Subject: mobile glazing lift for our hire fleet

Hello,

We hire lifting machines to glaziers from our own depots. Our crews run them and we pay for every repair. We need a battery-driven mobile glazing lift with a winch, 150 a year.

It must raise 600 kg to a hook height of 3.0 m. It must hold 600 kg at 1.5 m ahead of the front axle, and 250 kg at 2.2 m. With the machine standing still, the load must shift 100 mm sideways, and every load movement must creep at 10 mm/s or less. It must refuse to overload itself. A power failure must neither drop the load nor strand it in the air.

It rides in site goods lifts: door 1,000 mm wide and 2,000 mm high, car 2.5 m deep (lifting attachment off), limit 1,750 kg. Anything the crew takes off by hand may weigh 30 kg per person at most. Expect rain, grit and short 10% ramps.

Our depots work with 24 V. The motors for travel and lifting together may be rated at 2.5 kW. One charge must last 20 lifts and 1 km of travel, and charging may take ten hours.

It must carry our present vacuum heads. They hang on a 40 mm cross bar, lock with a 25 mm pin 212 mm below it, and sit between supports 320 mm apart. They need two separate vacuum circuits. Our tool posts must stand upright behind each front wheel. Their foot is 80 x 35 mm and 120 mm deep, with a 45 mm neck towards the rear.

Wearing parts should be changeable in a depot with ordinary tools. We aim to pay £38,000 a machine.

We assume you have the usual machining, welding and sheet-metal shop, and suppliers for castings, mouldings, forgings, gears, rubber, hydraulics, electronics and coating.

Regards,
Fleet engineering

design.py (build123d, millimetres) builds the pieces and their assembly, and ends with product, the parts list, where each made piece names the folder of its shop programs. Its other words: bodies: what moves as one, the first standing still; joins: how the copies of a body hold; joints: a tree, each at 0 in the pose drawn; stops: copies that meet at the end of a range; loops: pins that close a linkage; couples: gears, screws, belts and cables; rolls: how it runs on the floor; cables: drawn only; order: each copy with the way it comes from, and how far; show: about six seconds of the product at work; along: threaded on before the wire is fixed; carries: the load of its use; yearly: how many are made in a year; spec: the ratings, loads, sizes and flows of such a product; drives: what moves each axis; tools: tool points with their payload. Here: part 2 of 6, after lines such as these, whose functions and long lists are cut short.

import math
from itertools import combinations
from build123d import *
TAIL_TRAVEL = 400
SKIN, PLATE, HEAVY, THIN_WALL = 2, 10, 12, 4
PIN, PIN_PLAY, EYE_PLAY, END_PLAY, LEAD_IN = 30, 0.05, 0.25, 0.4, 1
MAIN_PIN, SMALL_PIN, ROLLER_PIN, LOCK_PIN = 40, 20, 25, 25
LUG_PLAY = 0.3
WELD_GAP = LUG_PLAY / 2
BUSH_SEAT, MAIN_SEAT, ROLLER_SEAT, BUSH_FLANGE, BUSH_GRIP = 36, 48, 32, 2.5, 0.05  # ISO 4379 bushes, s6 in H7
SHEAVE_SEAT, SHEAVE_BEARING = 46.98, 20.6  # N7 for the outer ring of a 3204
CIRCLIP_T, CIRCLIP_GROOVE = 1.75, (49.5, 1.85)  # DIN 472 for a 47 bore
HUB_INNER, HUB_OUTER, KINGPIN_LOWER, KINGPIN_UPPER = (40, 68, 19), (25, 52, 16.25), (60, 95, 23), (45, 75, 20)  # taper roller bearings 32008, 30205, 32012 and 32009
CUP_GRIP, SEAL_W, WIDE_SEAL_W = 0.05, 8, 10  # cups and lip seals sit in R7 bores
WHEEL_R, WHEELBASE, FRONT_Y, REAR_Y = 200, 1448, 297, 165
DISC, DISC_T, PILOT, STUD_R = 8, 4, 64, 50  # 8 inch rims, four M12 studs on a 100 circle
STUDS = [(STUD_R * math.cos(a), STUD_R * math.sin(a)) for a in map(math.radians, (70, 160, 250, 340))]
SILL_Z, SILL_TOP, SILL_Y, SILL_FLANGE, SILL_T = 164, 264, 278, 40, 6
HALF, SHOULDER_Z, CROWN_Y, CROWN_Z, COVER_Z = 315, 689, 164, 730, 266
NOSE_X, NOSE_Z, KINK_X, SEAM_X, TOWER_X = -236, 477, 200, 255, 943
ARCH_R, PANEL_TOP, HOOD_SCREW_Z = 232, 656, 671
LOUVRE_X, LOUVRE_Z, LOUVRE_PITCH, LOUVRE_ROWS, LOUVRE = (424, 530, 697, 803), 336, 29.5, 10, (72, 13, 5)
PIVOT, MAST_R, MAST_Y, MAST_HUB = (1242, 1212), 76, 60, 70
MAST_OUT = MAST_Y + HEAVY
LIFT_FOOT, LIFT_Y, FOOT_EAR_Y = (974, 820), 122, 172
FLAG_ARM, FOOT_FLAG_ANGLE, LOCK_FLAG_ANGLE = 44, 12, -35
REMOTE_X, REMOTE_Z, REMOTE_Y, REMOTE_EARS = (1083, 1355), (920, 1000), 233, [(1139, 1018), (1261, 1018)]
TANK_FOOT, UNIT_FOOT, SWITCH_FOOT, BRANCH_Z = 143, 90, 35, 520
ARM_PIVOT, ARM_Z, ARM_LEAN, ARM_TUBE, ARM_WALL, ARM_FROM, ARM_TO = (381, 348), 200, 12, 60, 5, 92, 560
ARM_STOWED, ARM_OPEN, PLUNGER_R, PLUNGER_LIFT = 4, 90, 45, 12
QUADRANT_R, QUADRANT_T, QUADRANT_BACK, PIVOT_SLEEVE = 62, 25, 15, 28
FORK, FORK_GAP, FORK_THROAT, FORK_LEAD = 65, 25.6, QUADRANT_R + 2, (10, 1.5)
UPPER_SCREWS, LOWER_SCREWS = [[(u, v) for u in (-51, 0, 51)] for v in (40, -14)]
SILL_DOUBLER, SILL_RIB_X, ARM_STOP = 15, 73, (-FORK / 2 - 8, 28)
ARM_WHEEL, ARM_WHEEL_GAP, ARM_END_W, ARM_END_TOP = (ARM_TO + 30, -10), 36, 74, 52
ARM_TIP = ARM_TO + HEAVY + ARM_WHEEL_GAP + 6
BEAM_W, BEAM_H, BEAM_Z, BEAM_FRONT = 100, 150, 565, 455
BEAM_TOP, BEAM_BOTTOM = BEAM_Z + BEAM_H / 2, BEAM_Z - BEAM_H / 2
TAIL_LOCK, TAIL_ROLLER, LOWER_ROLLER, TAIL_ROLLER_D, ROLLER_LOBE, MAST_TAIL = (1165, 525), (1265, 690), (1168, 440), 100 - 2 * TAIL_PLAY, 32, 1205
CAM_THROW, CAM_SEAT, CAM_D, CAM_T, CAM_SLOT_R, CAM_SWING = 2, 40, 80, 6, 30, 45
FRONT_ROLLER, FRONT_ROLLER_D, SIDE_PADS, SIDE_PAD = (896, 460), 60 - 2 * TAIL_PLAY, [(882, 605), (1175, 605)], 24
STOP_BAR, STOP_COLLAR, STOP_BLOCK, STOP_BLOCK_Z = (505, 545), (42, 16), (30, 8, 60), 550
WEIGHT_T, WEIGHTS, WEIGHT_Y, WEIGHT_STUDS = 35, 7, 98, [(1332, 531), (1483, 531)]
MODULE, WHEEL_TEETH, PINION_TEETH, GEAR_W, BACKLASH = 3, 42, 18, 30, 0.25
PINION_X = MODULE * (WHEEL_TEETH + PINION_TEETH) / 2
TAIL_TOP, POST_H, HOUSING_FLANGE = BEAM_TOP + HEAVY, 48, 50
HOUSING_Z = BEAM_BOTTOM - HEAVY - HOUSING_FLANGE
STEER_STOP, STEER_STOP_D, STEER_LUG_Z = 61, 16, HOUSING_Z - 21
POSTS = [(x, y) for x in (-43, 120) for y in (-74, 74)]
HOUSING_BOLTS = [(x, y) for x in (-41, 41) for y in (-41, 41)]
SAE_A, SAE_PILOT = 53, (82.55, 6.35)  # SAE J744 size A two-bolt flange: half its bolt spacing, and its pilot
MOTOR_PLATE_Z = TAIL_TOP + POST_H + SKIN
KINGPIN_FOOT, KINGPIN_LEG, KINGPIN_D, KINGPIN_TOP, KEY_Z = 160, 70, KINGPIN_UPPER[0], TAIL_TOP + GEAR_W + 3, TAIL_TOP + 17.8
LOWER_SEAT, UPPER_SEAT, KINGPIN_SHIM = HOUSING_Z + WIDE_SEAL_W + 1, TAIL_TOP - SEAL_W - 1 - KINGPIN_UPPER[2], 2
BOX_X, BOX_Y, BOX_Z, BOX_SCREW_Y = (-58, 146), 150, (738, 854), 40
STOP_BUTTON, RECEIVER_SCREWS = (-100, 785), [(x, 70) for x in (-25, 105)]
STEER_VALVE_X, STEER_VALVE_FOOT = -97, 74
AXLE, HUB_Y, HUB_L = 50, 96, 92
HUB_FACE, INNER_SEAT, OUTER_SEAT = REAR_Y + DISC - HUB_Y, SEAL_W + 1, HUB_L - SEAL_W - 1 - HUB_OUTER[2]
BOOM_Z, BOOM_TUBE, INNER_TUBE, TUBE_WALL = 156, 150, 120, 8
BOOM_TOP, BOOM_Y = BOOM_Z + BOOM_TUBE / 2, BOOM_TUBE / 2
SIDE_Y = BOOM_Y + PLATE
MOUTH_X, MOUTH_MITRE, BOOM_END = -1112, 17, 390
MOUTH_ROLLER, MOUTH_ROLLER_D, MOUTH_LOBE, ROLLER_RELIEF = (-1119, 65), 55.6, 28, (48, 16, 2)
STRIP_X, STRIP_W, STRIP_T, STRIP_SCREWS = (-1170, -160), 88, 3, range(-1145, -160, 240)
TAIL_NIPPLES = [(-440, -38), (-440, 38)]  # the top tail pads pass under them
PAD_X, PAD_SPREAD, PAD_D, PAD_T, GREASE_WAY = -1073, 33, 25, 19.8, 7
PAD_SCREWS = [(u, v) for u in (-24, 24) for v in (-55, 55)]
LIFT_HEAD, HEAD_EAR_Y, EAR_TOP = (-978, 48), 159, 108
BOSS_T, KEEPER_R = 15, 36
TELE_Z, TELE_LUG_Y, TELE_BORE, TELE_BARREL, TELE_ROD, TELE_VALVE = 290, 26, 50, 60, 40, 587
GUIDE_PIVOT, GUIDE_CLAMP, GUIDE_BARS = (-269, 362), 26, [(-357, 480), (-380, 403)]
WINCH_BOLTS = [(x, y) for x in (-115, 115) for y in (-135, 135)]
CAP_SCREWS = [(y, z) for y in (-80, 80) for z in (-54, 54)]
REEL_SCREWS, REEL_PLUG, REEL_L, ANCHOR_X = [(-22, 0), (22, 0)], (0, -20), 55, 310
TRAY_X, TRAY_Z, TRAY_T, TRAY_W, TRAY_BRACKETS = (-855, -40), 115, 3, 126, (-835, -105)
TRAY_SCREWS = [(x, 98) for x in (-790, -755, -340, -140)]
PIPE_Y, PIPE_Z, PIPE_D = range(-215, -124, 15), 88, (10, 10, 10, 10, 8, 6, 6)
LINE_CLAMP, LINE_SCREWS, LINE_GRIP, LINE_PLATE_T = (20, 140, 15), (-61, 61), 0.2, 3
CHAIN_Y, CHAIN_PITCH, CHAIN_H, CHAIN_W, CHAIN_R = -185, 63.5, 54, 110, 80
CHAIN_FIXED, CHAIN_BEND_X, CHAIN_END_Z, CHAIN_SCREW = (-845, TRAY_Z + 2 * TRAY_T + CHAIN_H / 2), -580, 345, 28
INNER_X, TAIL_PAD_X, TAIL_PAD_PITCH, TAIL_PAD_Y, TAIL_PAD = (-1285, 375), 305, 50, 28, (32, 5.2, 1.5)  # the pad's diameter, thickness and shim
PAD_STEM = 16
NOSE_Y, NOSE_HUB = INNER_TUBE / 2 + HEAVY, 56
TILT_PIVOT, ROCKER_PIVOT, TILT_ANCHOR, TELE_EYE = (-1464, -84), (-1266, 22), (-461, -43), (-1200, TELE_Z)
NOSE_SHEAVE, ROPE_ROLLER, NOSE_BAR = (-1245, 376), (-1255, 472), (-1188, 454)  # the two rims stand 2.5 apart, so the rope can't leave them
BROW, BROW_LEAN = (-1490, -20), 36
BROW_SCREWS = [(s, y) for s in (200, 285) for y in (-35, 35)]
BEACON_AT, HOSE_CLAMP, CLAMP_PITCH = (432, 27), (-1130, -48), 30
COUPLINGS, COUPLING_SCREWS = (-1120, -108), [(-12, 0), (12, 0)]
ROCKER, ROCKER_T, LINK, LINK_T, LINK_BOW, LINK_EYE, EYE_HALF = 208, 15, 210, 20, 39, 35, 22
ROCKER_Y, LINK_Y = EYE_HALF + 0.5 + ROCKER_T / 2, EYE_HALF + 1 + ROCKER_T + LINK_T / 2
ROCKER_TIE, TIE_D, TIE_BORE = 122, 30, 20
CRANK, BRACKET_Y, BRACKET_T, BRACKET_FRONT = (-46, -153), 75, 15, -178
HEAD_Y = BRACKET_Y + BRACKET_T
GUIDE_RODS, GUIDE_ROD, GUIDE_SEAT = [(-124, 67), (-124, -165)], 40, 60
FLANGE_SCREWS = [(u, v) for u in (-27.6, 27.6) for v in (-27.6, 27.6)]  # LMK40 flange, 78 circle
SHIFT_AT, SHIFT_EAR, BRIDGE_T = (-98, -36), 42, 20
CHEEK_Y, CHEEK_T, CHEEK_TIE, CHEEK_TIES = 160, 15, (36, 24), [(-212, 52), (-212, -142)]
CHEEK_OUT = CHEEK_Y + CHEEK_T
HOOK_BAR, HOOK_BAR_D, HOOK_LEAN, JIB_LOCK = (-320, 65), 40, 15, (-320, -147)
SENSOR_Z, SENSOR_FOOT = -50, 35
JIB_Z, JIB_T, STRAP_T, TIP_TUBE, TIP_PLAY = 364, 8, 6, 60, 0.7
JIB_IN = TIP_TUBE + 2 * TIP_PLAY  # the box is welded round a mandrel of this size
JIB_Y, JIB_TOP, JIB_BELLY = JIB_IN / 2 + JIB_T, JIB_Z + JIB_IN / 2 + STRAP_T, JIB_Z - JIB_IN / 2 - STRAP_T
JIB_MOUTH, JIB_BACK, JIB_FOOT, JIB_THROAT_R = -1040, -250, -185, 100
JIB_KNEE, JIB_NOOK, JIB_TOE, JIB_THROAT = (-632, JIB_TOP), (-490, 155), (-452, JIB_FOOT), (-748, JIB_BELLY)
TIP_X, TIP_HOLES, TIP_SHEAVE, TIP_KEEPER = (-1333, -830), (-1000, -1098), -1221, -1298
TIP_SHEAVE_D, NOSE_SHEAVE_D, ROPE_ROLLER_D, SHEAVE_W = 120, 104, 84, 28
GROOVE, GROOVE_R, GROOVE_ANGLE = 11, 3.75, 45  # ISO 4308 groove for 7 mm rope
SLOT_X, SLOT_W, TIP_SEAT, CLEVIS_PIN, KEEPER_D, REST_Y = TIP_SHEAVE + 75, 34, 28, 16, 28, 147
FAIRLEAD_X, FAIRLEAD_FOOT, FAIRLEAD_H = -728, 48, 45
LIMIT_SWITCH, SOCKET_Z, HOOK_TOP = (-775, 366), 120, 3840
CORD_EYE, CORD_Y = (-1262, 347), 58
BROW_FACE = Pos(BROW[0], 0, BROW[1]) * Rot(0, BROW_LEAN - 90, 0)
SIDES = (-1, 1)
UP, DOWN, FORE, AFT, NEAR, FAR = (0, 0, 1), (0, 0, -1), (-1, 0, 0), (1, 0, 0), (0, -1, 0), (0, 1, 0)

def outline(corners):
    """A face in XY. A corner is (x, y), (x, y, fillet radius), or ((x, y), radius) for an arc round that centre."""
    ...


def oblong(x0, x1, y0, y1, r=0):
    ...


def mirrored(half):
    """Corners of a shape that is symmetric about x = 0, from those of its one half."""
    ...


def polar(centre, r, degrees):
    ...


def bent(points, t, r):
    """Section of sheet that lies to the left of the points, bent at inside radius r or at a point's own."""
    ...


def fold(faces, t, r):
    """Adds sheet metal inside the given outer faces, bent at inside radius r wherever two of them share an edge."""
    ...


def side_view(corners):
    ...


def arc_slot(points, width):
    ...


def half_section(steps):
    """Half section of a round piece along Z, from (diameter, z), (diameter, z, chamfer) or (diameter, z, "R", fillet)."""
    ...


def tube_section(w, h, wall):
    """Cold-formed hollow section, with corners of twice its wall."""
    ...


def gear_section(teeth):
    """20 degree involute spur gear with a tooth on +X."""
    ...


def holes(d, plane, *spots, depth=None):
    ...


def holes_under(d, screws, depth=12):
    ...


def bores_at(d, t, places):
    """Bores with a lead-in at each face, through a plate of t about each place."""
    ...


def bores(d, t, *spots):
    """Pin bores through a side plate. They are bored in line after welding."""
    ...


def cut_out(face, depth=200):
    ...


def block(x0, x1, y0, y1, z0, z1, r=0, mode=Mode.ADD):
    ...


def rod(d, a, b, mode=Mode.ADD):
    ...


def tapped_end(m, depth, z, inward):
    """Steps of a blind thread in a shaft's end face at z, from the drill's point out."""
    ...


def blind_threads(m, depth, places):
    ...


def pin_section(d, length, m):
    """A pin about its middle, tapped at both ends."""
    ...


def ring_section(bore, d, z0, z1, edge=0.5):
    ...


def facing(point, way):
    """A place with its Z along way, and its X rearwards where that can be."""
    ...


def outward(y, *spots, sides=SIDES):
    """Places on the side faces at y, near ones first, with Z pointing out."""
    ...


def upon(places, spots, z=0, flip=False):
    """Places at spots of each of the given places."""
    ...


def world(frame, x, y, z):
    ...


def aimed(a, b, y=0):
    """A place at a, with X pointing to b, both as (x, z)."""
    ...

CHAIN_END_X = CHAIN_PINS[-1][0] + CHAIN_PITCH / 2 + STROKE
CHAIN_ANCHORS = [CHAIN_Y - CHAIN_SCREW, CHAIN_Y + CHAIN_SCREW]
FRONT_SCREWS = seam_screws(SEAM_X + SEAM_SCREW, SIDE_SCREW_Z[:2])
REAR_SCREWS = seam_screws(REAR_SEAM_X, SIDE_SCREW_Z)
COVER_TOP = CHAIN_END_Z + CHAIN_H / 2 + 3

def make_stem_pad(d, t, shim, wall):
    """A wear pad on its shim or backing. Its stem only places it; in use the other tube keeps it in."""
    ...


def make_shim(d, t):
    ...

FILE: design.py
def panel_layout(hand):
    """A side panel as seen from outside: its edges, screw holes and louvres."""
    edges = (*sorted((hand * (SEAM_X + 0.5), hand * (TOWER_X - 1))), COVER_Z, PANEL_TOP)
    screws = [(hand * s.position.X, s.position.Z) for s in (*FRONT_SCREWS, *REAR_SCREWS) if s.position.Y < 0 and s.position.Z < PANEL_TOP]
    return edges, screws, [(hand * x, LOUVRE_Z + row * LOUVRE_PITCH) for x in LOUVRE_X for row in range(LOUVRE_ROWS)]


def louvre_form():
    length, width, height = LOUVRE
    with BuildPart() as p:
        extrude(Plane.YZ * outline([(-width / 2, 0), (width / 2, 0), (-width / 2, height)]), length / 2, both=True)
        extrude(side_view(mirrored([(length / 2, 0), (length / 2 - height, height)])), width, both=True, mode=Mode.INTERSECT)
    return p.part


def make_side_panel(hand=1):
    edges, screws, louvres = panel_layout(hand)
    louvre = louvre_form()
    with BuildPart() as p:
        extrude(outline(oblong(*edges)), SKIN)
        holes(7, Plane.XY, *screws)
        with Locations(*[(x, y, SKIN) for x, y in louvres]):
            add(louvre)
        with Locations(*louvres):
            add(louvre, mode=Mode.SUBTRACT)
    return p.part


def make_remote_tray():
    (x0, x1), (z0, z1), y0, y1, gap = REMOTE_X, REMOTE_Z, -REMOTE_Y, -MAST_OUT, SKIN + 0.6
    with BuildPart() as p:
        fold([[(x, y, z0) for x, y in oblong(x0, x1, y0, y1)], *[[(x, y, z) for x, z in oblong(x0, x1, z0, z1)] for y in (y0, y1)],
              *[[(x, y, z) for y, z in oblong(y0 + gap, y1 - gap, z0, z1)] for x in (x0, x1)]], SKIN, 2)
        for x, z in REMOTE_EARS:
            extrude(Pos(0, y1, 0) * side_view([(x - 14, z1), (x + 14, z1), ((x, z), 14)]), SKIN, dir=NEAR)
        holes(6.6, Plane.XZ, *REMOTE_EARS)
        cut_out(Plane.YZ.offset(x0) * outline([((-150, z0 + 35), 12), ((-150, z1), 12)]), 5)  # for the handset's strap
    return p.part


# ======== Stabilisers, drawn from their pivot

def make_quadrant():
    """Index plate, with its back toward -Y and a stop for the stowed arm. It leans on its back plate, and the weld fills the V."""
    lean, r = math.radians(ARM_LEAN), QUADRANT_R
    back = (ARM_PIVOT[1] - SILL_Y - SILL_T - QUADRANT_BACK - QUADRANT_T / 2 * math.sin(lean)) / math.cos(lean)
    stop = [polar(polar((0, 0), s, ARM_STOWED), FORK / 2, ARM_STOWED - 90) for s in (ARM_FROM - 2, r - 1)]
    with BuildPart() as p:
        extrude(outline([(-r, -back), (r + 5, -back), (stop[0][0], 14 - back), *stop, ((0, 0), r)]), QUADRANT_T / 2, both=True)
        holes(PIVOT_SLEEVE + LUG_PLAY, Plane.XY, (0, 0))
        holes(10.3, Plane.XY, *[polar((0, 0), PLUNGER_R, angle) for angle in (ARM_STOWED, (ARM_STOWED + ARM_OPEN) / 2, ARM_OPEN)])
        holes(10, Plane.XY, ARM_STOP)
    return p.part


def make_quadrant_back():
    with BuildPart() as p:
        extrude(side_view(oblong(-68, 68, -28, 56, 5)), QUADRANT_BACK / 2, both=True)
        holes(11, Plane.XZ, *UPPER_SCREWS)
        holes(10, Plane.XZ, *LOWER_SCREWS)
    return p.part


def make_pivot_sleeve():
    return make_spacer(16.25, PIVOT_SLEEVE, FORK_GAP)


def make_arm():
    with BuildPart() as p:
        extrude(Plane.YZ.offset(ARM_FROM) * tube_section(ARM_TUBE, ARM_TUBE, ARM_WALL), ARM_TO - ARM_FROM, dir=AFT)
    return p.part


def make_arm_fork():
    """In one piece from square bar. The lead-in at its mouth keeps the quadrant's prying close to the bolt."""
    half, gap, (long, deep) = FORK / 2, FORK_GAP / 2, FORK_LEAD
    with BuildPart() as p:
        extrude(outline([((0, 0), half), (ARM_FROM, -half), (ARM_FROM, half)]), half, both=True)
        throat = [(-half - long, gap + 2 * deep), (long - half, gap), (FORK_THROAT + gap, gap, gap)]
        cut_out(side_view([*throat, *[(c[0], -c[1], *c[2:]) for c in reversed(throat)]]))
        holes(16.25, Plane.XY, (0, 0))
        holes(16, Plane.XY.offset(half), (PLUNGER_R, 0), depth=half)
    return p.part


def make_arm_end():
    with BuildPart() as p:
        extrude(Plane.YZ.offset(ARM_TO) * outline(oblong(-ARM_END_W / 2, ARM_END_W / 2, -ARM_END_W / 2, ARM_END_TOP)), HEAVY, dir=AFT)
        holes(12, Plane.YZ.offset(ARM_TO), (0, ARM_WHEEL[1]))
    return p.part


def make_wheel_bracket():
    with BuildPart() as p:
        extrude(Plane.XZ * bent([(ARM_TIP, -30), (ARM_TIP, ARM_END_TOP + 6), (ARM_TO, ARM_END_TOP + 6)], 6, 8), ARM_END_W / 2, both=True)
        holes(9, Plane.XY, (ARM_TO + 24, 0))
        holes(12.5, Plane.YZ.offset(ARM_TO), (0, ARM_WHEEL[1]))
    return p.part


# ======== Tail and steering, the latter drawn from the floor under the kingpin

def make_tail_beam():
    with BuildPart() as p:
        extrude(Plane.YZ.offset(BEAM_FRONT) * tube_section(BEAM_W, BEAM_H, 8), WHEELBASE - 55 - BEAM_FRONT, dir=AFT)
        holes(20.5, Plane.XZ, *[(TAIL_LOCK[0] - out, TAIL_LOCK[1] - BEAM_Z) for out in (0, TAIL_TRAVEL)])
        holes(PIN, Plane.XZ, (STOP_BAR[0], STOP_BAR[1] - BEAM_Z))
    return p.part


def make_stop_block():
    """Meets the sleeve's end when the tail is right in."""
    long, thick, high = STOP_BLOCK
    with BuildPart() as p:
        extrude(outline(oblong(0, long, -high / 2, high / 2)), thick)
    return p.part


def make_stop_bar():
    """Through the beam's front end; a little short, so that its screws draw the collars up to the beam."""
    return make_pin(PIN - PIN_PLAY, BEAM_W + 2 * STOP_COLLAR[1] - 1)


def make_stop_collar():
    return make_spacer(PIN + 0.1, *STOP_COLLAR)


def make_hanger():
    with BuildPart() as p:
        extrude(side_view([(MAST_TAIL + 3, BEAM_BOTTOM), (1530, BEAM_BOTTOM), (1580, BEAM_TOP - 40), (1580, BEAM_TOP), (1320, BEAM_TOP), (MAST_TAIL + 3, BEAM_TOP - 20)]), HEAVY / 2, both=True)
        holes(22, Plane.XZ, *WEIGHT_STUDS)
    return p.part


def make_weight_boss():
    with BuildPart() as p:
        revolve(ring_section(20, 50, 0, WEIGHT_Y - BEAM_W / 2 - HEAVY, 1))
    return p.part


def make_counterweight():
    with BuildPart() as p:
        extrude(side_view([(1180, 437, 18), (1592, 437, 18), (1598, 735, 25), (1405, 735, 20), (1383, 629, 10), (1228, 629, 15)]), WEIGHT_T / 2, both=True)
        cut_out(side_view(oblong(1362, 1453, 565, 608, 10)))
        holes(21, Plane.XZ, *WEIGHT_STUDS)
    return p.part


def make_upper_deck():
    with BuildPart() as p:
        extrude(outline(oblong(-125, 136, -90, 90, 10)), HEAVY)
        holes(90 + LUG_PLAY, Plane.XY, (0, 0))
        holes(44, Plane.XY, (PINION_X, 0))
        holes(10, Plane.XY, *POSTS)
        holes(8, Plane.XY, *[(STEER_VALVE_X, side * STEER_VALVE_FOOT) for side in SIDES])
    return p.part


def make_lower_deck():
    with BuildPart() as p:
        extrude(outline(oblong(-80, 76, -68, 68, 8)), HEAVY)
        holes(90 + LUG_PLAY, Plane.XY, (0, 0))
        holes(10, Plane.XY, *HOUSING_BOLTS)
    return p.part


def make_kingpin_housing():
    """Seats for two taper roller bearings, each behind a lip seal; the room between them is greased."""
    top, low, high = TAIL_TOP - HOUSING_Z, LOWER_SEAT - HOUSING_Z + KINGPIN_LOWER[2], UPPER_SEAT - HOUSING_Z
    lower, upper = KINGPIN_LOWER[1] - CUP_GRIP, KINGPIN_UPPER[1] - CUP_GRIP
    with BuildPart() as p:
        revolve(half_section([(lower, 0, 1), (150, 0, 1), (150, HOUSING_FLANGE, 0.5), (90, HOUSING_FLANGE), (90, top, 1), (upper, top, 1), (upper, high),
                              (66, high), (66, low + 3), (86, low + 3), (86, low), (lower, low)]))
        holes(11, Plane.XY, *HOUSING_BOLTS)
        holes(STEER_STOP_D, Plane.XY, (STEER_STOP, 0))
        holes_under(6, [HOUSING_NIPPLE], 15)
    return p.part


HOUSING_NIPPLE = facing((45, 0, BEAM_Z - HOUSING_Z), AFT)
JOURNAL, JOURNAL_TOP = KINGPIN_LOWER[0] + 0.02, LOWER_SEAT + KINGPIN_LOWER[2] + 3  # m6
KINGPIN = [(0, KINGPIN_FOOT), (KINGPIN_LEG, KINGPIN_FOOT, 2), (KINGPIN_LEG, LOWER_SEAT, 1), (JOURNAL, LOWER_SEAT, "R", 1.5), (JOURNAL, JOURNAL_TOP), (58, JOURNAL_TOP + 6),
           (58, UPPER_SEAT - KINGPIN_SHIM, 1), (KINGPIN_D, UPPER_SEAT - KINGPIN_SHIM), (KINGPIN_D, KINGPIN_TOP, 1), *tapped_end(10, 20, KINGPIN_TOP, -1)[::-1]]
KEY_L, KEY_W, KEY_H, KEY_DEPTH = 32, 14, 9, 5.5  # DIN 6885 B, in a seat that runs out at the top


def make_kingpin():
    with BuildPart() as p:
        revolve(half_section(KINGPIN))
        holes(AXLE + LUG_PLAY, Plane.XZ, (0, WHEEL_R))
        extrude(Plane.YZ.offset(KINGPIN_D / 2 - KEY_DEPTH) * outline([((0, KEY_Z + side * KEY_L / 2), KEY_W / 2) for side in SIDES]), 10, dir=AFT, mode=Mode.SUBTRACT)
    return p.part


def make_steering_lug():
    """Welded round the kingpin's front; at either full lock one of its ends meets the stop pin."""
    with BuildPart() as p:
        Cylinder(STEER_STOP + 10, HEAVY, align=(Align.CENTER, Align.CENTER, Align.MIN))
        holes(KINGPIN_LEG + LUG_PLAY, Plane.XY, (0, 0))
        split(bisect_by=Plane.YZ.offset(-STEER_STOP_D / 2), keep=Keep.BOTTOM)
    return p.part


AXLE_THREAD = (HUB_Y + HUB_L + 1, HUB_Y + HUB_L + 30)


def make_rear_axle():
    """Each stub carries two taper roller bearings, which its lock nut sets."""
    shoulder, neck = HUB_Y + INNER_SEAT, HUB_Y + OUTER_SEAT - 3
    end = [(AXLE, shoulder, 1), (HUB_INNER[0], shoulder, "R", 1), (HUB_INNER[0], shoulder + HUB_INNER[2] + 2), (30, neck), (HUB_OUTER[0], neck, "R", 2),
           (HUB_OUTER[0], AXLE_THREAD[0], 0.5), (20, AXLE_THREAD[0]), (20, AXLE_THREAD[1], 1.5), (0, AXLE_THREAD[1])]
    with BuildPart() as p:
        revolve(half_section([*end, *[(s[0], -s[1], *s[2:]) for s in reversed(end)]]))
    return p.part


def make_rear_hub():
    """Seats for two taper roller bearings, each behind a lip seal."""
    inner, outer, deep = HUB_INNER[1] - CUP_GRIP, HUB_OUTER[1] - CUP_GRIP, INNER_SEAT + HUB_INNER[2]
    with BuildPart() as p:
        revolve(half_section([(inner, 0, 0.5), (80, 0, 1), (80, HUB_FACE - HEAVY), (125, HUB_FACE - HEAVY, 1), (125, HUB_FACE, 1), (PILOT, HUB_FACE), (PILOT, HUB_L, 1),
                              (outer, HUB_L, 0.5), (outer, OUTER_SEAT), (46, OUTER_SEAT), (46, deep + 4), (61, deep + 4), (61, deep), (inner, deep)]))
        holes(12, Plane.XY, *STUDS)
    return p.part


def make_spacer(bore, d, length):
    with BuildPart() as p:
        revolve(ring_section(bore, d, 0, length))
    return p.part


def make_kingpin_spacer():
    """The upper seal runs on it."""
    return make_spacer(KINGPIN_D + 0.1, 55, SEAL_W + 1)


def make_wheel_sleeve():
    return make_spacer(12.5, 19.8, ARM_WHEEL_GAP)


def make_axle_washer():
    """The hub's outer seal runs on it."""
    return make_spacer(HUB_OUTER[0] + 0.1, 32, SEAL_W + 5)


def make_post():
    return make_spacer(11, 20, POST_H)


GEAR_HUB, GEAR_HUB_D, GEAR_BORE, PINION_BORE = 4, 59, KINGPIN_D, 25
GEAR_KEYWAY, PINION_KEYWAY = (KEY_W + 0.08, 26.3), (8.08, 15.8)  # DIN 6885 width, D10 fit, and depth from the axis


def make_steering_gear():
    with BuildPart() as p:
        extrude(Pos(0, 0, GEAR_HUB) * gear_section(WHEEL_TEETH), GEAR_W, dir=UP)
        rod(GEAR_HUB_D, (0, 0, 0), (0, 0, GEAR_HUB))
        holes(GEAR_BORE, Plane.XY, (0, 0))
        block(0, GEAR_KEYWAY[1], -GEAR_KEYWAY[0] / 2, GEAR_KEYWAY[0] / 2, -1, 40, mode=Mode.SUBTRACT)
    return p.part


def make_pinion():
    with BuildPart() as p:
        extrude(gear_section(PINION_TEETH), GEAR_W, dir=UP)
        holes(PINION_BORE, Plane.XY, (0, 0))
        block(0, PINION_KEYWAY[1], -PINION_KEYWAY[0] / 2, PINION_KEYWAY[0] / 2, -1, 40, mode=Mode.SUBTRACT)
    return p.part


def make_motor_plate():
    with BuildPart() as p:
        extrude(outline(oblong(BOX_X[0] + SKIN, BOX_X[1] - SKIN, -90, 90, 6)), HEAVY)
        holes(11, Plane.XY, *POSTS)
        bores_at(SAE_PILOT[0], HEAVY, [Pos(PINION_X, 0, HEAVY / 2)])
        holes(12, Plane.XY, *[(PINION_X, side * SAE_A) for side in SIDES])
        for x, inward in ((BOX_X[0] + SKIN, 1), (BOX_X[1] - SKIN, -1)):
            blind_threads(6, 12, [facing((x, side * BOX_SCREW_Y, HEAVY / 2), (inward, 0, 0)) for side in SIDES])
    return p.part


def make_gear_guard():
    """Shuts the gears in; the motor plate clamps it to the posts."""
    x0, x1, y, z0, z1, gap = -71, 134, 88, TAIL_TOP + 0.5, MOTOR_PLATE_Z, SKIN + 0.6
    with BuildPart() as p:
        fold([[(u, v, z1) for u, v in oblong(x0, x1, -y, y)], *[[(u, side * y, z) for u, z in oblong(x0, x1, z0, z1)] for side in SIDES],
              *[[(x, v, z) for v, z in oblong(gap - y, y - gap, z0, z1)] for x in (x0, x1)]], SKIN, 2)
        holes(11, Plane.XY.offset(z1), *POSTS, depth=5)
        holes(66, Plane.XY.offset(z1), (PINION_X, 0), depth=5)
        holes(14, Plane.XY.offset(z1), *[(PINION_X, side * SAE_A) for side in SIDES], depth=5)
    return p.part


def make_steering_cover():
    (x0, x1), (z0, z1), gap = BOX_X, BOX_Z, SKIN + 0.6
    end = mirrored([(70, MOTOR_PLATE_Z + 0.3), (70, z0), (BOX_Y - gap, z0), (BOX_Y - gap, z1)])
    with BuildPart() as p:
        fold([[(x, y, z1) for x, y in oblong(x0, x1, -BOX_Y, BOX_Y)], *[[(x, side * BOX_Y, z) for x, z in oblong(x0, x1, z0, z1)] for side in SIDES],
              *[[(x, y, z) for y, z in end] for x in BOX_X]], SKIN, 2)
        holes(7, Plane.YZ, *[(side * BOX_SCREW_Y, MOTOR_PLATE_Z + HEAVY / 2) for side in SIDES])
        holes(22.5, Plane.YZ.offset(x1), STOP_BUTTON, depth=5)  # IEC 60947-5-1 panel hole
        cut_out(Plane.YZ.offset(x0) * outline(oblong(-45, 110, 775, 820, 15)), 5)  # hose way
        holes(6.6, Plane.XY.offset(z1), *RECEIVER_SCREWS, depth=5)
        holes(16, Plane.XY.offset(z1), (40, 70), depth=5)
    return p.part


def make_stop_guard():
    with BuildPart() as p:
        extrude(Plane.XZ * bent([(0, -38), (58, -38), (58, 38), (0, 38)], 6, 8), 10, both=True)
    return p.part


def make_tail_roller(d=TAIL_ROLLER_D):
    half = MAST_Y - BUSH_FLANGE - 0.5
    with BuildPart() as p:
        revolve(ring_section(BUSH_SEAT, d, -half, half, 1))
    return p.part


def make_front_roller():
    return make_tail_roller(FRONT_ROLLER_D)


# ======== Outer boom

def make_boom_tube():
    """Its seam lies on top, between the pads."""
    with BuildPart() as p:
        extrude(Plane.YZ.offset(BOOM_END) * tube_section(BOOM_TUBE, BOOM_TUBE, TUBE_WALL), BOOM_END - MOUTH_X + 40, dir=FORE)
        split(bisect_by=Plane((MOUTH_X, 0, 0), z_dir=(1, 0, math.tan(math.radians(MOUTH_MITRE)))), keep=Keep.TOP)
        holes(PAD_D, Plane.XZ, *[(PAD_X, side * PAD_SPREAD) for side in SIDES])
        holes(PAD_D, Plane.XY.offset(BOOM_Y), *[(PAD_X, side * PAD_SPREAD) for side in SIDES], depth=12)
        holes(GREASE_WAY, Plane.XZ, (PAD_X, 0))
        holes(GREASE_WAY, Plane.XY.offset(BOOM_Y), (PAD_X, 0), depth=12)
        holes(6, Plane.XY.offset(BOOM_Y), *TAIL_NIPPLES, depth=12)
    return p.part


def make_boom_side():
    top, low = BOOM_TOP - 7, BOOM_Z - BOOM_Y + 3
    with BuildPart() as p:
        extrude(side_view([(-1134, BOOM_TOP, 10), (-1170, low, 6), (MOUTH_ROLLER[0] - MOUTH_LOBE - 3, low, 5), (MOUTH_ROLLER, MOUTH_LOBE), (MOUTH_ROLLER[0] + MOUTH_LOBE + 3, low, 5), (-1035, low, 10), (LIFT_HEAD, 38),
                           (-880, 50, 80), (-330, 50, 100), ((0, 0), 88), (BOOM_END, low + 4), (BOOM_END, top), (-150, top, 8), ((-265, 372), 48), (-389, top, 8),
                           (-990, top, 8), (-1000, BOOM_TOP, 8)]), PLATE / 2, both=True)
        cut_out(side_view([((-915, 158), 19), ((-374, 158), 19)]))
        cut_out(side_view([(-235, 66, 6), (-98, 66, 8), (-98, 14, 16)]))
        cut_out(side_view([(88, 70, 10), (290, 70, 8), (92, -20, 12)]))
        bores(MAIN_PIN, PLATE, (0, 0))
        bores(PIN, PLATE, LIFT_HEAD)
        bores(ROLLER_PIN, PLATE, MOUTH_ROLLER)
        holes(GREASE_WAY, Plane.XZ, (PAD_X, BOOM_Z))
        holes(PAD_D + 1, Plane.XZ, *[(PAD_X, BOOM_Z + side * PAD_SPREAD) for side in SIDES])
        holes(6, Plane.XZ, *[(PAD_X + u, BOOM_Z + v) for u, v in PAD_SCREWS], *TRAY_SCREWS)
        holes(8, Plane.XZ, GUIDE_PIVOT, polar(GUIDE_PIVOT, GUIDE_CLAMP, -90))
        blind_threads(5, 11, [facing((BOOM_END, 0, BOOM_Z + z), FORE) for _, z in CAP_SCREWS[:2]])
    return p.part


def make_doubler():
    with BuildPart() as p:
        extrude(side_view([((0, 0), 78), (78, BOOM_TOP - 15, 45), (-78, BOOM_TOP - 15, 15)]), PLATE / 2, both=True)
        bores(MAIN_PIN, PLATE, (0, 0))
    return p.part


def make_pivot_boss():
    with BuildPart() as p:
        extrude(Plane.XZ * Face(Wire.make_circle(50)), BOSS_T / 2, both=True)
        bores(MAIN_PIN, BOSS_T, (0, 0))
        holes(8, Plane.XZ, (-KEEPER_R, 0), (KEEPER_R, 0))
    return p.part


def make_keeper():
    with BuildPart() as p:
        extrude(outline([((-KEEPER_R, 0), 13), ((0, -1), 23), ((KEEPER_R, 0), 13), ((0, 1), 23)]), 6)
        holes(10.5, Plane.XY, (0, 0))
        holes(9, Plane.XY, (-KEEPER_R, 0), (KEEPER_R, 0))
    return p.part


def make_flag():
    with BuildPart() as p:
        extrude(outline([((0, 0), 22), ((FLAG_ARM, 0), 14)]), 6)
        holes(10.5, Plane.XY, (0, 0))
        holes(9, Plane.XY, (FLAG_ARM, 0))
    return p.part


def make_head_ear():
    with BuildPart() as p:
        extrude(side_view([((0, 0), 33), (38, EAR_TOP - LIFT_HEAD[1]), (-38, EAR_TOP - LIFT_HEAD[1])]), HEAVY / 2, both=True)
        bores(PIN, HEAVY, (0, 0))
    return p.part


def make_head_shelf():
    with BuildPart() as p:
        extrude(outline(oblong(-36, 36, (SIDE_Y - HEAD_EAR_Y) / 2, (HEAD_EAR_Y - SIDE_Y) / 2)), HEAVY, dir=DOWN)
    return p.part


def make_gusset(reach=70):
    with BuildPart() as p:
        extrude(Plane.YZ * outline([(0, 0), (reach, 0), (reach, 6), (6, 55), (0, 55)]), PLATE / 2, both=True)
    return p.part


def make_foot_gusset():
    """Backs the foot shelf from the mast to the middle of the ear."""
    return make_gusset(FOOT_EAR_Y + HEAVY / 2 - MAST_OUT)


def make_telescope_lug():
    with BuildPart() as p:
        extrude(side_view([(-52, BOOM_TOP), (45, BOOM_TOP), ((0, TELE_Z), 34)]), PLATE / 2, both=True)
        bores(PIN, PLATE, (0, TELE_Z))
    return p.part


def make_winch_deck():
    with BuildPart() as p:
        extrude(outline(oblong(-142, 142, -168, 168, 10)), PLATE)
        holes(13.5, Plane.XY, *WINCH_BOLTS)
    return p.part


def make_end_cap():
    with BuildPart() as p:
        extrude(outline(oblong(-SIDE_Y - 3, SIDE_Y + 3, -BOOM_Y + 4, BOOM_Y - 2, 6)), 3)
        holes(5.5, Plane.XY, *CAP_SCREWS)
        holes(6.6, Plane.XY, *REEL_SCREWS)
        holes(16, Plane.XY, REEL_PLUG)
    return p.part


def make_pad_cover():
    with BuildPart() as p:
        extrude(outline(oblong(-33, 33, -65, 65, 4)), HEAVY)
        holes(6.6, Plane.XY, *PAD_SCREWS)
        holes(12, Plane.XY, (0, -PAD_SPREAD), (0, PAD_SPREAD))
        holes(6, Plane.XY, (0, 0))
    return p.part

def make_pad_seat():
    with BuildPart() as p:
        extrude(outline(oblong(-38, 38, -66, 66, 4)), PLATE)
        holes(6, Plane.XY, *PAD_SCREWS)
        holes(PAD_D + 1, Plane.XY, (0, -PAD_SPREAD), (0, PAD_SPREAD))
        holes(GREASE_WAY, Plane.XY, (0, 0))
    return p.part


def make_pad_disc():
    """Spreads an adjuster's push over its pad."""
    with BuildPart() as p:
        Cylinder(PAD_D / 2, 3, align=(Align.CENTER, Align.CENTER, Align.MIN))
    return p.part


def make_wear_pad():
    with BuildPart() as p:
        revolve(half_section([(0, 0), (PAD_D - 0.3, 0, 1), (PAD_D - 0.3, PAD_T, 0.5), (0, PAD_T)]))
    return p.part


def mouth_roller_section(stock=0):
    """stock: what is left on the diameters for grinding."""
    half, seat = BOOM_Y - 0.5, ROLLER_SEAT - stock
    end = [(28, half - 35), (seat, half - 30), (seat, half, 1), (MOUTH_ROLLER_D + stock, half, 1)]
    return half_section([*end, *[(s[0], -s[1], *s[2:]) for s in reversed(end)]])


def make_mouth_roller():
    """Hardened. It runs on the wear strip, whose screws pass through its relief."""
    d, width, corner = ROLLER_RELIEF
    with BuildPart() as p:
        revolve(mouth_roller_section())
        revolve(side_view(oblong(d / 2, MOUTH_ROLLER_D, -width / 2, width / 2, corner)), mode=Mode.SUBTRACT)
    return p.part


def make_guide_plate():
    (top, front), slot = GUIDE_BARS, [polar(GUIDE_PIVOT, GUIDE_CLAMP, a) for a in (-90, -20, 50)]
    with BuildPart() as p:
        extrude(side_view([(GUIDE_PIVOT, 43), (-292, 412, 20), (top, 15), (front, 15), (-316, 392, 12)]), 3, both=True)
        cut_out(side_view([(-353, 466, 7), (-367, 411, 6), (-312, 413, 6)]))
        cut_out(arc_slot(slot, 9))
        holes(9, Plane.XZ, GUIDE_PIVOT, *GUIDE_BARS)
    return p.part


def make_pin(d, length, m=10):
    with BuildPart() as p:
        revolve(pin_section(d, length, m))
    return p.part


def make_guide_bar():
    return make_pin(24, 2 * SIDE_Y, 8)


def make_chain_tray():
    half = TRAY_W / 2
    with BuildPart() as p:
        extrude(Plane.YZ.offset(TRAY_X[0]) * bent([(-half, 43), (-half, 0), (half, 0), (half, 43)], TRAY_T, 3), TRAY_X[1] - TRAY_X[0], dir=AFT)
        holes(6.6, Plane.XY, *[(CHAIN_FIXED[0] + CHAIN_PITCH / 2, side * CHAIN_SCREW) for side in SIDES])
    return p.part


def make_chain_shim():
    with BuildPart() as p:
        extrude(outline(oblong(-12, 12, -45, 45, 3)), TRAY_T)
        holes(6.6, Plane.XY, (0, -CHAIN_SCREW), (0, CHAIN_SCREW))
    return p.part


def make_tray_rail():
    with BuildPart() as p:
        extrude(side_view(oblong(TRAY_X[0], -84, 64, 135, 6)), 3, both=True)
        holes(6.6, Plane.XZ, *TRAY_SCREWS)
        for x in (-490, -250):
            cut_out(side_view([((x - 32, 102), 7), ((x + 32, 102), 7)]))
    return p.part


def make_tray_bracket():
    """Open below, so that made-up hoses are laid in with their ends on."""
    root, middle, under = -SIDE_Y - 6, PIPE_Y[3], PIPE_Z + LINE_CLAMP[2]
    inner, outer = middle + LINE_CLAMP[1] / 2 + 1, middle - LINE_CLAMP[1] / 2 - 1
    with BuildPart() as p:
        extrude(Plane.YZ * outline([(root, 68), (root, TRAY_Z), (outer, TRAY_Z), (outer, under), (inner, under), (inner, 68)]), HEAVY / 2, both=True)
        holes(6, Plane.XY, *[(0, middle + y) for y in LINE_SCREWS])
    return p.part


def make_line_clamp():
    """Half of a clamp, parted on z = 0; each seat squeezes its hose, cable or tube a little."""
    wide, long, high = LINE_CLAMP
    with BuildPart() as p:
        block(-wide / 2, wide / 2, -long / 2, long / 2, 0, high)
        for y, d in zip(PIPE_Y, PIPE_D):
            rod(d, (-wide, y - PIPE_Y[3], -LINE_GRIP / 2), (wide, y - PIPE_Y[3], -LINE_GRIP / 2), mode=Mode.SUBTRACT)
        holes(6.6, Plane.XY, *[(0, y) for y in LINE_SCREWS])
    return p.part


def make_line_plate():
    """Spreads the screws' pull over the plastic clamp."""
    wide, long, _ = LINE_CLAMP
    with BuildPart() as p:
        extrude(outline(oblong(-wide / 2, wide / 2, -long / 2, long / 2, 2)), LINE_PLATE_T)
        holes(6.6, Plane.XY, *[(0, y) for y in LINE_SCREWS])
    return p.part


# ======== Inner boom and nose

# Two rows on each face, near the corners and clear of the outer tube's seam; the top bears the boom's moment and has three in a row
TAIL_PADS = [Rot(angle, 0, 0) * Pos(TAIL_PAD_X + k * TAIL_PAD_PITCH, side * TAIL_PAD_Y, INNER_TUBE / 2) for angle in range(0, 360, 90) for k in (-1, 0, 1) for side in SIDES if 0 in (angle, k)]


def make_inner_tube():
    with BuildPart() as p:
        extrude(Plane.YZ.offset(INNER_X[0]) * tube_section(INNER_TUBE, INNER_TUBE, TUBE_WALL), INNER_X[1] - INNER_X[0], dir=AFT)
        holes_under(PAD_STEM, TAIL_PADS, TUBE_WALL + 2)
        holes_under(5, [facing((x, 0, -INNER_TUBE / 2), DOWN) for x in STRIP_SCREWS], TUBE_WALL + 2)
    return p.part


def make_wear_strip():
    """Hard strip between the mouth roller and the inner tube's zinc. The front screw places it; the slots let the tube bend."""
    with BuildPart() as p:
        extrude(outline(oblong(*STRIP_X, -STRIP_W / 2, STRIP_W / 2, 6)), STRIP_T)
        holes(5.5, Plane.XY, (STRIP_SCREWS[0], 0))
        for x in STRIP_SCREWS[1:]:
            cut_out(outline([((x + side * 1.5, 0), 2.75) for side in SIDES]))
    return p.part


def make_tail_pad():
    return make_stem_pad(*TAIL_PAD, TUBE_WALL)


def make_tail_shim():
    """One of a pack that is chosen to suit the tubes as delivered, for 0.5 to 1 of play."""
    return make_shim(TAIL_PAD[0], TAIL_PAD[2])


def make_wire_anchor():
    """Across the inner tube's tail, for the boom sensor's wire."""
    half = INNER_TUBE / 2 - TUBE_WALL - WELD_GAP
    with BuildPart() as p:
        extrude(outline(oblong(-12, 12, -half, half)), 3, both=True)
        holes(7, Plane.XY, (0, 0))
    return p.part


def make_nose_plate():
    lobe = ROPE_ROLLER_D / 2 + 1
    front = ROPE_ROLLER[0] - lobe
    with BuildPart() as p:
        extrude(side_view([(TILT_PIVOT, 45), (-1235, -85, 200), (TILT_ANCHOR, 40), (-1214, -3, 70), (-1160, 250, 100), (NOSE_BAR, 30), (ROPE_ROLLER, lobe),
                           (front, BROW[1] + (front - BROW[0]) / math.tan(math.radians(BROW_LEAN))), (*BROW, 60)]), HEAVY / 2, both=True)
        holes(NOSE_HUB + LUG_PLAY, Plane.XZ, TILT_PIVOT)
        bores(PIN, HEAVY, ROCKER_PIVOT, TILT_ANCHOR, TELE_EYE)
        bores(SMALL_PIN, HEAVY, NOSE_SHEAVE, ROPE_ROLLER)
        holes(9, Plane.XZ, NOSE_BAR)
        holes(8, Plane.XZ, HOSE_CLAMP)
    return p.part


def make_nose_doubler():
    """Inside the root of the arm that anchors the tilt cylinder."""
    z = TILT_ANCHOR[1]
    with BuildPart() as p:
        extrude(side_view([(-1230, z - 32, 15), (-790, z - 32, 60), ((-720, z), 14), (-790, z + 36, 60), (-1230, z + 36, 15)]), HEAVY / 2, both=True)
    return p.part


def make_nose_web():
    with BuildPart() as p:
        extrude(outline(oblong(15, 315, -INNER_TUBE / 2, INNER_TUBE / 2)), PLATE, dir=DOWN)
        cut_out(outline([((60, 0), 22), ((140, 0), 22)]))
        holes(8, Plane.XY, *BROW_SCREWS)
    return p.part


def make_nose_hub():
    with BuildPart() as p:
        revolve(ring_section(BUSH_SEAT, NOSE_HUB, -NOSE_Y, NOSE_Y, 1))
    return p.part


def make_nose_bar():
    return make_pin(18, INNER_TUBE, 8)


def make_hose_cover():
    t, deep, near, far = 3, 56, CHAIN_Y - CHAIN_W / 2 - 8, -NOSE_Y - 12
    top = COVER_TOP
    slope = lambda s, y, down=0: world(BROW_FACE, s, y, t - down)
    ridge = (top - slope(0, 0)[2]) / math.cos(math.radians(BROW_LEAN))
    ridge_x, rear = slope(ridge, 0)[0], CHAIN_END_X + 14
    mitre = deep * math.tan(math.radians(90 - BROW_LEAN) / 2)
    with BuildPart() as p:
        fold([[(x, y, top) for x, y in oblong(ridge_x, rear, near, far)],
              [slope(*c) for c in ((175, near), (175, NOSE_Y), (312, NOSE_Y), (312, far), (ridge, far), (ridge, near))],
              [(x, near, z) for x, z in ((ridge_x + 0.5, top), (rear, top), (rear, top - deep), (ridge_x + mitre + 0.5, top - deep))],
              [slope(175, near), slope(ridge - 0.5, near), slope(ridge - mitre - 0.5, near, deep), slope(175, near, deep)]], t, 3)
        holes_under(9, upon([BROW_FACE], BROW_SCREWS))
        holes(6.6, Plane.XY.offset(top), *[(CHAIN_END_X, y) for y in CHAIN_ANCHORS], *[(COUPLINGS[0] + u, COUPLINGS[1]) for u, _ in COUPLING_SCREWS], depth=5)
        holes_under(20.5, [facing(slope(BEACON_AT[0], near, BEACON_AT[1] + t), NEAR)])
        holes_under(7, [facing(slope(270, near, 36), NEAR)])
    return p.part


def sheave_section(d):
    """Flared rope groove, and a seat for a 3204 bearing."""
    r, half, seat, flank = d / 2, SHEAVE_W / 2, SHEAVE_SEAT / 2, math.radians(GROOVE_ANGLE / 2)
    apex = r - GROOVE + GROOVE_R - GROOVE_R / math.sin(flank)
    lip = (r - apex) * math.tan(flank)
    return side_view([(21, -half), (r - 1, -half), (r, 1 - half), (r, -lip), (apex, 0, GROOVE_R), (r, lip), (r, half - 1), (r - 1, half),
                      (seat + 0.5, half), (seat, half - 0.5), (seat, -SHEAVE_BEARING / 2), (21, -SHEAVE_BEARING / 2)])


def make_sheave(d):
    """The bearing's outer ring lies between the shoulder and a circlip."""
    groove, width = CIRCLIP_GROOVE
    with BuildPart() as p:
        revolve(sheave_section(d))
        rod(groove, (0, 0, SHEAVE_BEARING / 2), (0, 0, SHEAVE_BEARING / 2 + width), mode=Mode.SUBTRACT)
    return p.part


def make_nose_sheave():
    return make_sheave(NOSE_SHEAVE_D)


def make_rope_roller():
    """Stands rim to rim over the nose sheave, and takes the rope when the jib is tilted up."""
    return make_sheave(ROPE_ROLLER_D)


def make_nose_spacer():
    return make_spacer(20.2, 28, (INNER_TUBE - SHEAVE_BEARING - END_PLAY) / 2)


# ======== Tilt linkage and head

def make_rocker():
    with BuildPart() as p:
        extrude(side_view([((0, 0), 31), (ROCKER_TIE, 42, 200), ((ROCKER, 0), LINK_EYE), (ROCKER_TIE, -20, 140)][::-1]), ROCKER_T / 2, both=True)
        bores(BUSH_SEAT, ROCKER_T, (0, 0))
        bores(MAIN_SEAT, ROCKER_T, (ROCKER, 0))
        holes(TIE_BORE, Plane.XZ, (ROCKER_TIE, 10))
    return p.part


def make_link():
    with BuildPart() as p:
        extrude(side_view([((0, 0), LINK_EYE), (LINK / 2, -LINK_BOW - 47, 165), ((LINK, 0), LINK_EYE), (LINK / 2, 34 - LINK_BOW, 105)]), LINK_T / 2, both=True)
        bores(MAIN_SEAT, LINK_T, (0, 0), (LINK, 0))
        holes(TIE_BORE, Plane.XZ, (LINK * 0.6, 2 - LINK_BOW))
    return p.part


def make_tie(d, bore, length):
    with BuildPart() as p:
        revolve(ring_section(bore, d, -length / 2, length / 2, 0))
    return p.part


def make_rocker_tie():
    return make_tie(TIE_D, TIE_BORE, 2 * ROCKER_Y - ROCKER_T)


def make_link_tie():
    return make_tie(TIE_D, TIE_BORE, 2 * LINK_Y - LINK_T)


def make_rocker_spacer():
    return make_spacer(30.5, 42, INNER_TUBE / 2 - ROCKER_Y - ROCKER_T / 2 - 0.3)


def make_bracket_plate():
    with BuildPart() as p:
        extrude(side_view([(BRACKET_FRONT, 118, 25), (BRACKET_FRONT, -216, 25), (-90, -216, 40), (CRANK, 42), ((0, 0), 44), (-90, 118, 40)]), BRACKET_T / 2, both=True)
        bores(PIN, BRACKET_T, (0, 0))
        bores(MAIN_PIN, BRACKET_T, CRANK)
        bores(GUIDE_SEAT, BRACKET_T, *GUIDE_RODS)
        holes(8, Plane.XZ, *[(x + u, z + v) for x, z in GUIDE_RODS for u, v in FLANGE_SCREWS], *[(SHIFT_AT[0] + side * SHIFT_EAR, SHIFT_AT[1]) for side in SIDES])
        holes(56.5, Plane.XZ, SHIFT_AT)
    return p.part


def make_bracket_web():
    with BuildPart() as p:
        extrude(Plane.YZ * outline(oblong(-BRACKET_Y, BRACKET_Y, -125, 25)), HEAVY)
        holes(6, Plane.YZ, *[(side * SENSOR_FOOT, SENSOR_Z) for side in SIDES])
    return p.part


def make_cheek():
    mouth = 90 - HOOK_LEAN
    slot = lambda along, side, r: (*polar(polar(HOOK_BAR, along, mouth), (HOOK_BAR_D + LUG_PLAY) / 2, mouth + 90 * side), r)
    seat = (HOOK_BAR_D + LUG_PLAY) / 2
    (upper, lower), notch = GUIDE_RODS, -135
    with BuildPart() as p:
        extrude(side_view([(-365, -203, 14), (lower, 38), (notch, -122, 10), (notch, 24, 10), (upper, 38), (-205, 105, 80), slot(20, -1, 5), slot(-seat, -1, seat), slot(-seat, 1, seat),
                           slot(56, 1, 7), (-368, 108, 30), (-368, 22, 25), (-331, -12, 45), (-331, -72, 45), (-365, -106, 25)]), CHEEK_T / 2, both=True)
        bores(GUIDE_ROD, CHEEK_T, *GUIDE_RODS)
        holes(72, Plane.XZ, (-226, -57))
        holes(CHEEK_TIE[1], Plane.XZ, *CHEEK_TIES)
        holes(LOCK_PIN + LUG_PLAY, Plane.XZ, JIB_LOCK)
        holes(8, Plane.XZ, polar(JIB_LOCK, FLAG_ARM, LOCK_FLAG_ANGLE))
    return p.part


def make_cheek_tie():
    return make_tie(*CHEEK_TIE, 2 * CHEEK_Y)


def make_shift_bridge():
    with BuildPart() as p:
        extrude(side_view([(SHIFT_AT, 24), (-180, SHIFT_AT[1] + 50, 8), (-180, SHIFT_AT[1] - 50, 8)]), BRIDGE_T / 2, both=True)
        holes(11, Plane.XZ, SHIFT_AT)
    return p.part


def make_washer_plate(d, t):
    with BuildPart() as p:
        revolve(half_section([(10.5, 0), (d, 0), (d, t, 1), (10.5, t)]))
    return p.part


def make_lock_handle():
    with BuildPart() as p:
        revolve(half_section([(0, -24), (10, -24, 1), (10, 0), (26, 0), (26, 48), (34, 52), (34, 68, 3), (0, 68)]))
    return p.part


# ======== Jib

def make_jib_side():
    with BuildPart() as p:
        extrude(side_view([(JIB_MOUTH, JIB_TOP), (*JIB_KNEE, 14), (*JIB_NOOK, 8), (JIB_BACK, JIB_NOOK[1], 14), (JIB_BACK, JIB_FOOT), (*JIB_TOE, 14), (*JIB_THROAT, JIB_THROAT_R),
                           (JIB_MOUTH, JIB_BELLY)]), JIB_T / 2, both=True)
        holes(46, Plane.XZ, *[polar((-644, 279), 107.5 * k, -60) for k in range(3)])
        holes(56, Plane.XZ, (-420, 75), (-420, -100))
        holes(14, Plane.XZ, (-667, 347))
        holes(HOOK_BAR_D + LUG_PLAY, Plane.XZ, HOOK_BAR, JIB_LOCK)
        holes(CLEVIS_PIN + 0.5, Plane.XZ, (TIP_HOLES[0], JIB_Z))
        holes(6, Plane.XZ, *[(LIMIT_SWITCH[0] + side * SWITCH_FOOT, LIMIT_SWITCH[1]) for side in SIDES])
    return p.part


def make_top_strap():
    slope = aimed(JIB_KNEE, JIB_NOOK)
    with BuildPart() as p:
        extrude(Plane.XZ * bent([(JIB_BACK, JIB_FOOT), (JIB_BACK, JIB_NOOK[1]), JIB_NOOK, JIB_KNEE, (JIB_MOUTH, JIB_TOP)], STRAP_T, 8), JIB_IN / 2, both=True)
        holes_under(32, upon([slope], [(115, 0), (210, 0)]))
        holes(6, Plane.XY.offset(JIB_TOP), *[(FAIRLEAD_X + side * FAIRLEAD_FOOT, 0) for side in SIDES], depth=10)
        holes(16, Plane.YZ.offset(JIB_BACK), (0, SOCKET_Z), depth=10)
    return p.part


def make_belly_strap():
    with BuildPart() as p:
        extrude(Plane.XZ * bent([(JIB_MOUTH, JIB_BELLY), (*JIB_THROAT, JIB_THROAT_R), JIB_TOE, (JIB_BACK - STRAP_T, JIB_FOOT)], STRAP_T, 8), JIB_IN / 2, both=True)
        holes_under(32, upon([aimed(JIB_TOE, JIB_THROAT)], [(85 + 107.5 * k, 0) for k in range(4)]))
    return p.part


def make_jib_collar():
    tall = JIB_TOP - JIB_Z
    with BuildPart() as p:
        extrude(Plane.YZ * outline(oblong(-JIB_Y - 10, JIB_Y + 10, -tall - 10, tall + 10, 8)), 15)
        cut_out(Plane.YZ * outline(oblong(-JIB_Y - WELD_GAP, JIB_Y + WELD_GAP, -tall - WELD_GAP, tall + WELD_GAP)))
    return p.part


def make_tip_boss():
    with BuildPart() as p:
        Cylinder(21, PLATE, align=(Align.CENTER, Align.CENTER, Align.MIN))
        holes(CLEVIS_PIN + 0.5, Plane.XY, (0, 0))
    return p.part


def make_hook_bar():
    with BuildPart() as p:
        Cylinder(HOOK_BAR_D / 2, 2 * (CHEEK_OUT + 19))
    return p.part


def make_bar_cap():
    with BuildPart() as p:
        Cylinder(36, HEAVY, align=(Align.CENTER, Align.CENTER, Align.MIN))
        holes(HOOK_BAR_D + LUG_PLAY, Plane.XY, (0, 0))
    return p.part


def make_lock_tube():
    return make_tie(HOOK_BAR_D, LOCK_PIN + 1, 2 * CHEEK_Y - 1)


def make_jib_gusset():
    reach = REST_Y - JIB_T / 2 - JIB_Y
    with BuildPart() as p:
        extrude(outline([(0, 0), (-120, 0), (-120, 8), (-8, reach), (0, reach)]), JIB_T / 2, both=True)
    return p.part


def make_jib_rest():
    """Its saddle lands on the coupler's lower tie as the jib is hung in, and holds the lock tube in line with the pin."""
    tie, r, way = CHEEK_TIES[1], CHEEK_TIE[0] / 2, 180 - HOOK_LEAN
    saddle = [polar(polar(tie, r, way), 26, way + 90), (*polar(tie, r / math.cos(math.radians(22.5)), way - 22.5), r), polar(polar(tie, r, way - 45), 8, way - 135)]
    with BuildPart() as p:
        extrude(side_view([(JIB_LOCK, 30), *saddle]), JIB_T / 2, both=True)
        holes(HOOK_BAR_D + LUG_PLAY, Plane.XZ, JIB_LOCK)
    return p.part


def make_tip_tube():
    """The sheave's slot runs out at the front, so that the rope meets no edge when the jib points down."""
    with BuildPart() as p:
        extrude(Plane.YZ.offset(TIP_X[0]) * tube_section(TIP_TUBE, TIP_TUBE, THIN_WALL), TIP_X[1] - TIP_X[0], dir=AFT)
        cut_out(outline([((x, 0), SLOT_W / 2) for x in (TIP_X[0], SLOT_X - SLOT_W / 2)]))
        holes(CLEVIS_PIN + 0.5, Plane.XZ, *[(x, 0) for x in (*TIP_HOLES, TIP_KEEPER)])
        holes(TIP_SEAT, Plane.XZ, (TIP_SHEAVE, 0))
        holes_under(6, outward(TIP_TUBE / 2, (CORD_EYE[0], CORD_EYE[1] - JIB_Z), sides=[1]), 6)
    return p.part


def make_keeper_roller():
    """Stands 3 off the tip sheave's rim, under half the rope's diameter, and turns if the rope bears on it."""
    return make_spacer(CLEVIS_PIN + 0.2, KEEPER_D, TIP_TUBE - 2 * THIN_WALL - 2)


def make_tip_sheave():
    return make_sheave(TIP_SHEAVE_D)


def make_tip_spacer():
    return make_spacer(20.1, TIP_SEAT - 0.2, (TIP_TUBE - SHEAVE_BEARING) / 2)


# ======== Pins, ground e7 from quenched and tempered bar, and their end washers

def make_pivot_pin():
    return make_pin(MAIN_PIN - PIN_PLAY, 2 * (SIDE_Y + PLATE + BOSS_T))


def make_foot_pin():
    return make_pin(PIN - PIN_PLAY, FOOT_EAR_Y + HEAVY - MAST_Y + 4)


def make_cam_pin():
    return make_pin(PIN - PIN_PLAY, 2 * (MAST_OUT + CAM_T) + END_PLAY)


def make_lift_pin():
    return make_pin(PIN - PIN_PLAY, 2 * (HEAD_EAR_Y + HEAVY) + END_PLAY)


def make_nose_pin():
    return make_pin(PIN - PIN_PLAY, 2 * NOSE_Y + END_PLAY)


def make_head_pin():
    return make_pin(PIN - PIN_PLAY, 2 * HEAD_Y + END_PLAY)


def make_crank_pin():
    return make_pin(MAIN_PIN - PIN_PLAY, 2 * HEAD_Y + END_PLAY)


def make_knee_pin():
    return make_pin(MAIN_PIN - PIN_PLAY, 2 * LINK_Y + LINK_T + END_PLAY)


def make_telescope_pin():
    return make_pin(PIN - PIN_PLAY, 2 * (TELE_LUG_Y + PLATE) + END_PLAY)


def make_roller_pin():
    return make_pin(ROLLER_PIN - PIN_PLAY, 2 * SIDE_Y + END_PLAY)


def make_nose_axle():
    return make_pin(SMALL_PIN - PIN_PLAY, 2 * NOSE_Y + END_PLAY, 8)


def make_tip_axle():
    return make_pin(SMALL_PIN - PIN_PLAY, TIP_TUBE + END_PLAY)


def make_lock_pin():
    return make_pin(LOCK_PIN - PIN_PLAY, 2 * CHEEK_OUT + 8)


def make_guide_rod():
    return make_pin(GUIDE_ROD - PIN_PLAY, 2 * CHEEK_OUT + END_PLAY)


def make_pin_washer():
    return make_washer_plate(38, 5)


def make_large_washer():
    return make_washer_plate(52, 6)


# ======== Standard parts

HEXAGON = {5: (8, 3.5), 6: (10, 4), 8: (13, 5.3), 10: (16, 6.4), 12: (18, 7.5), 16: (24, 10), 20: (30, 12.5)}  # across flats, head
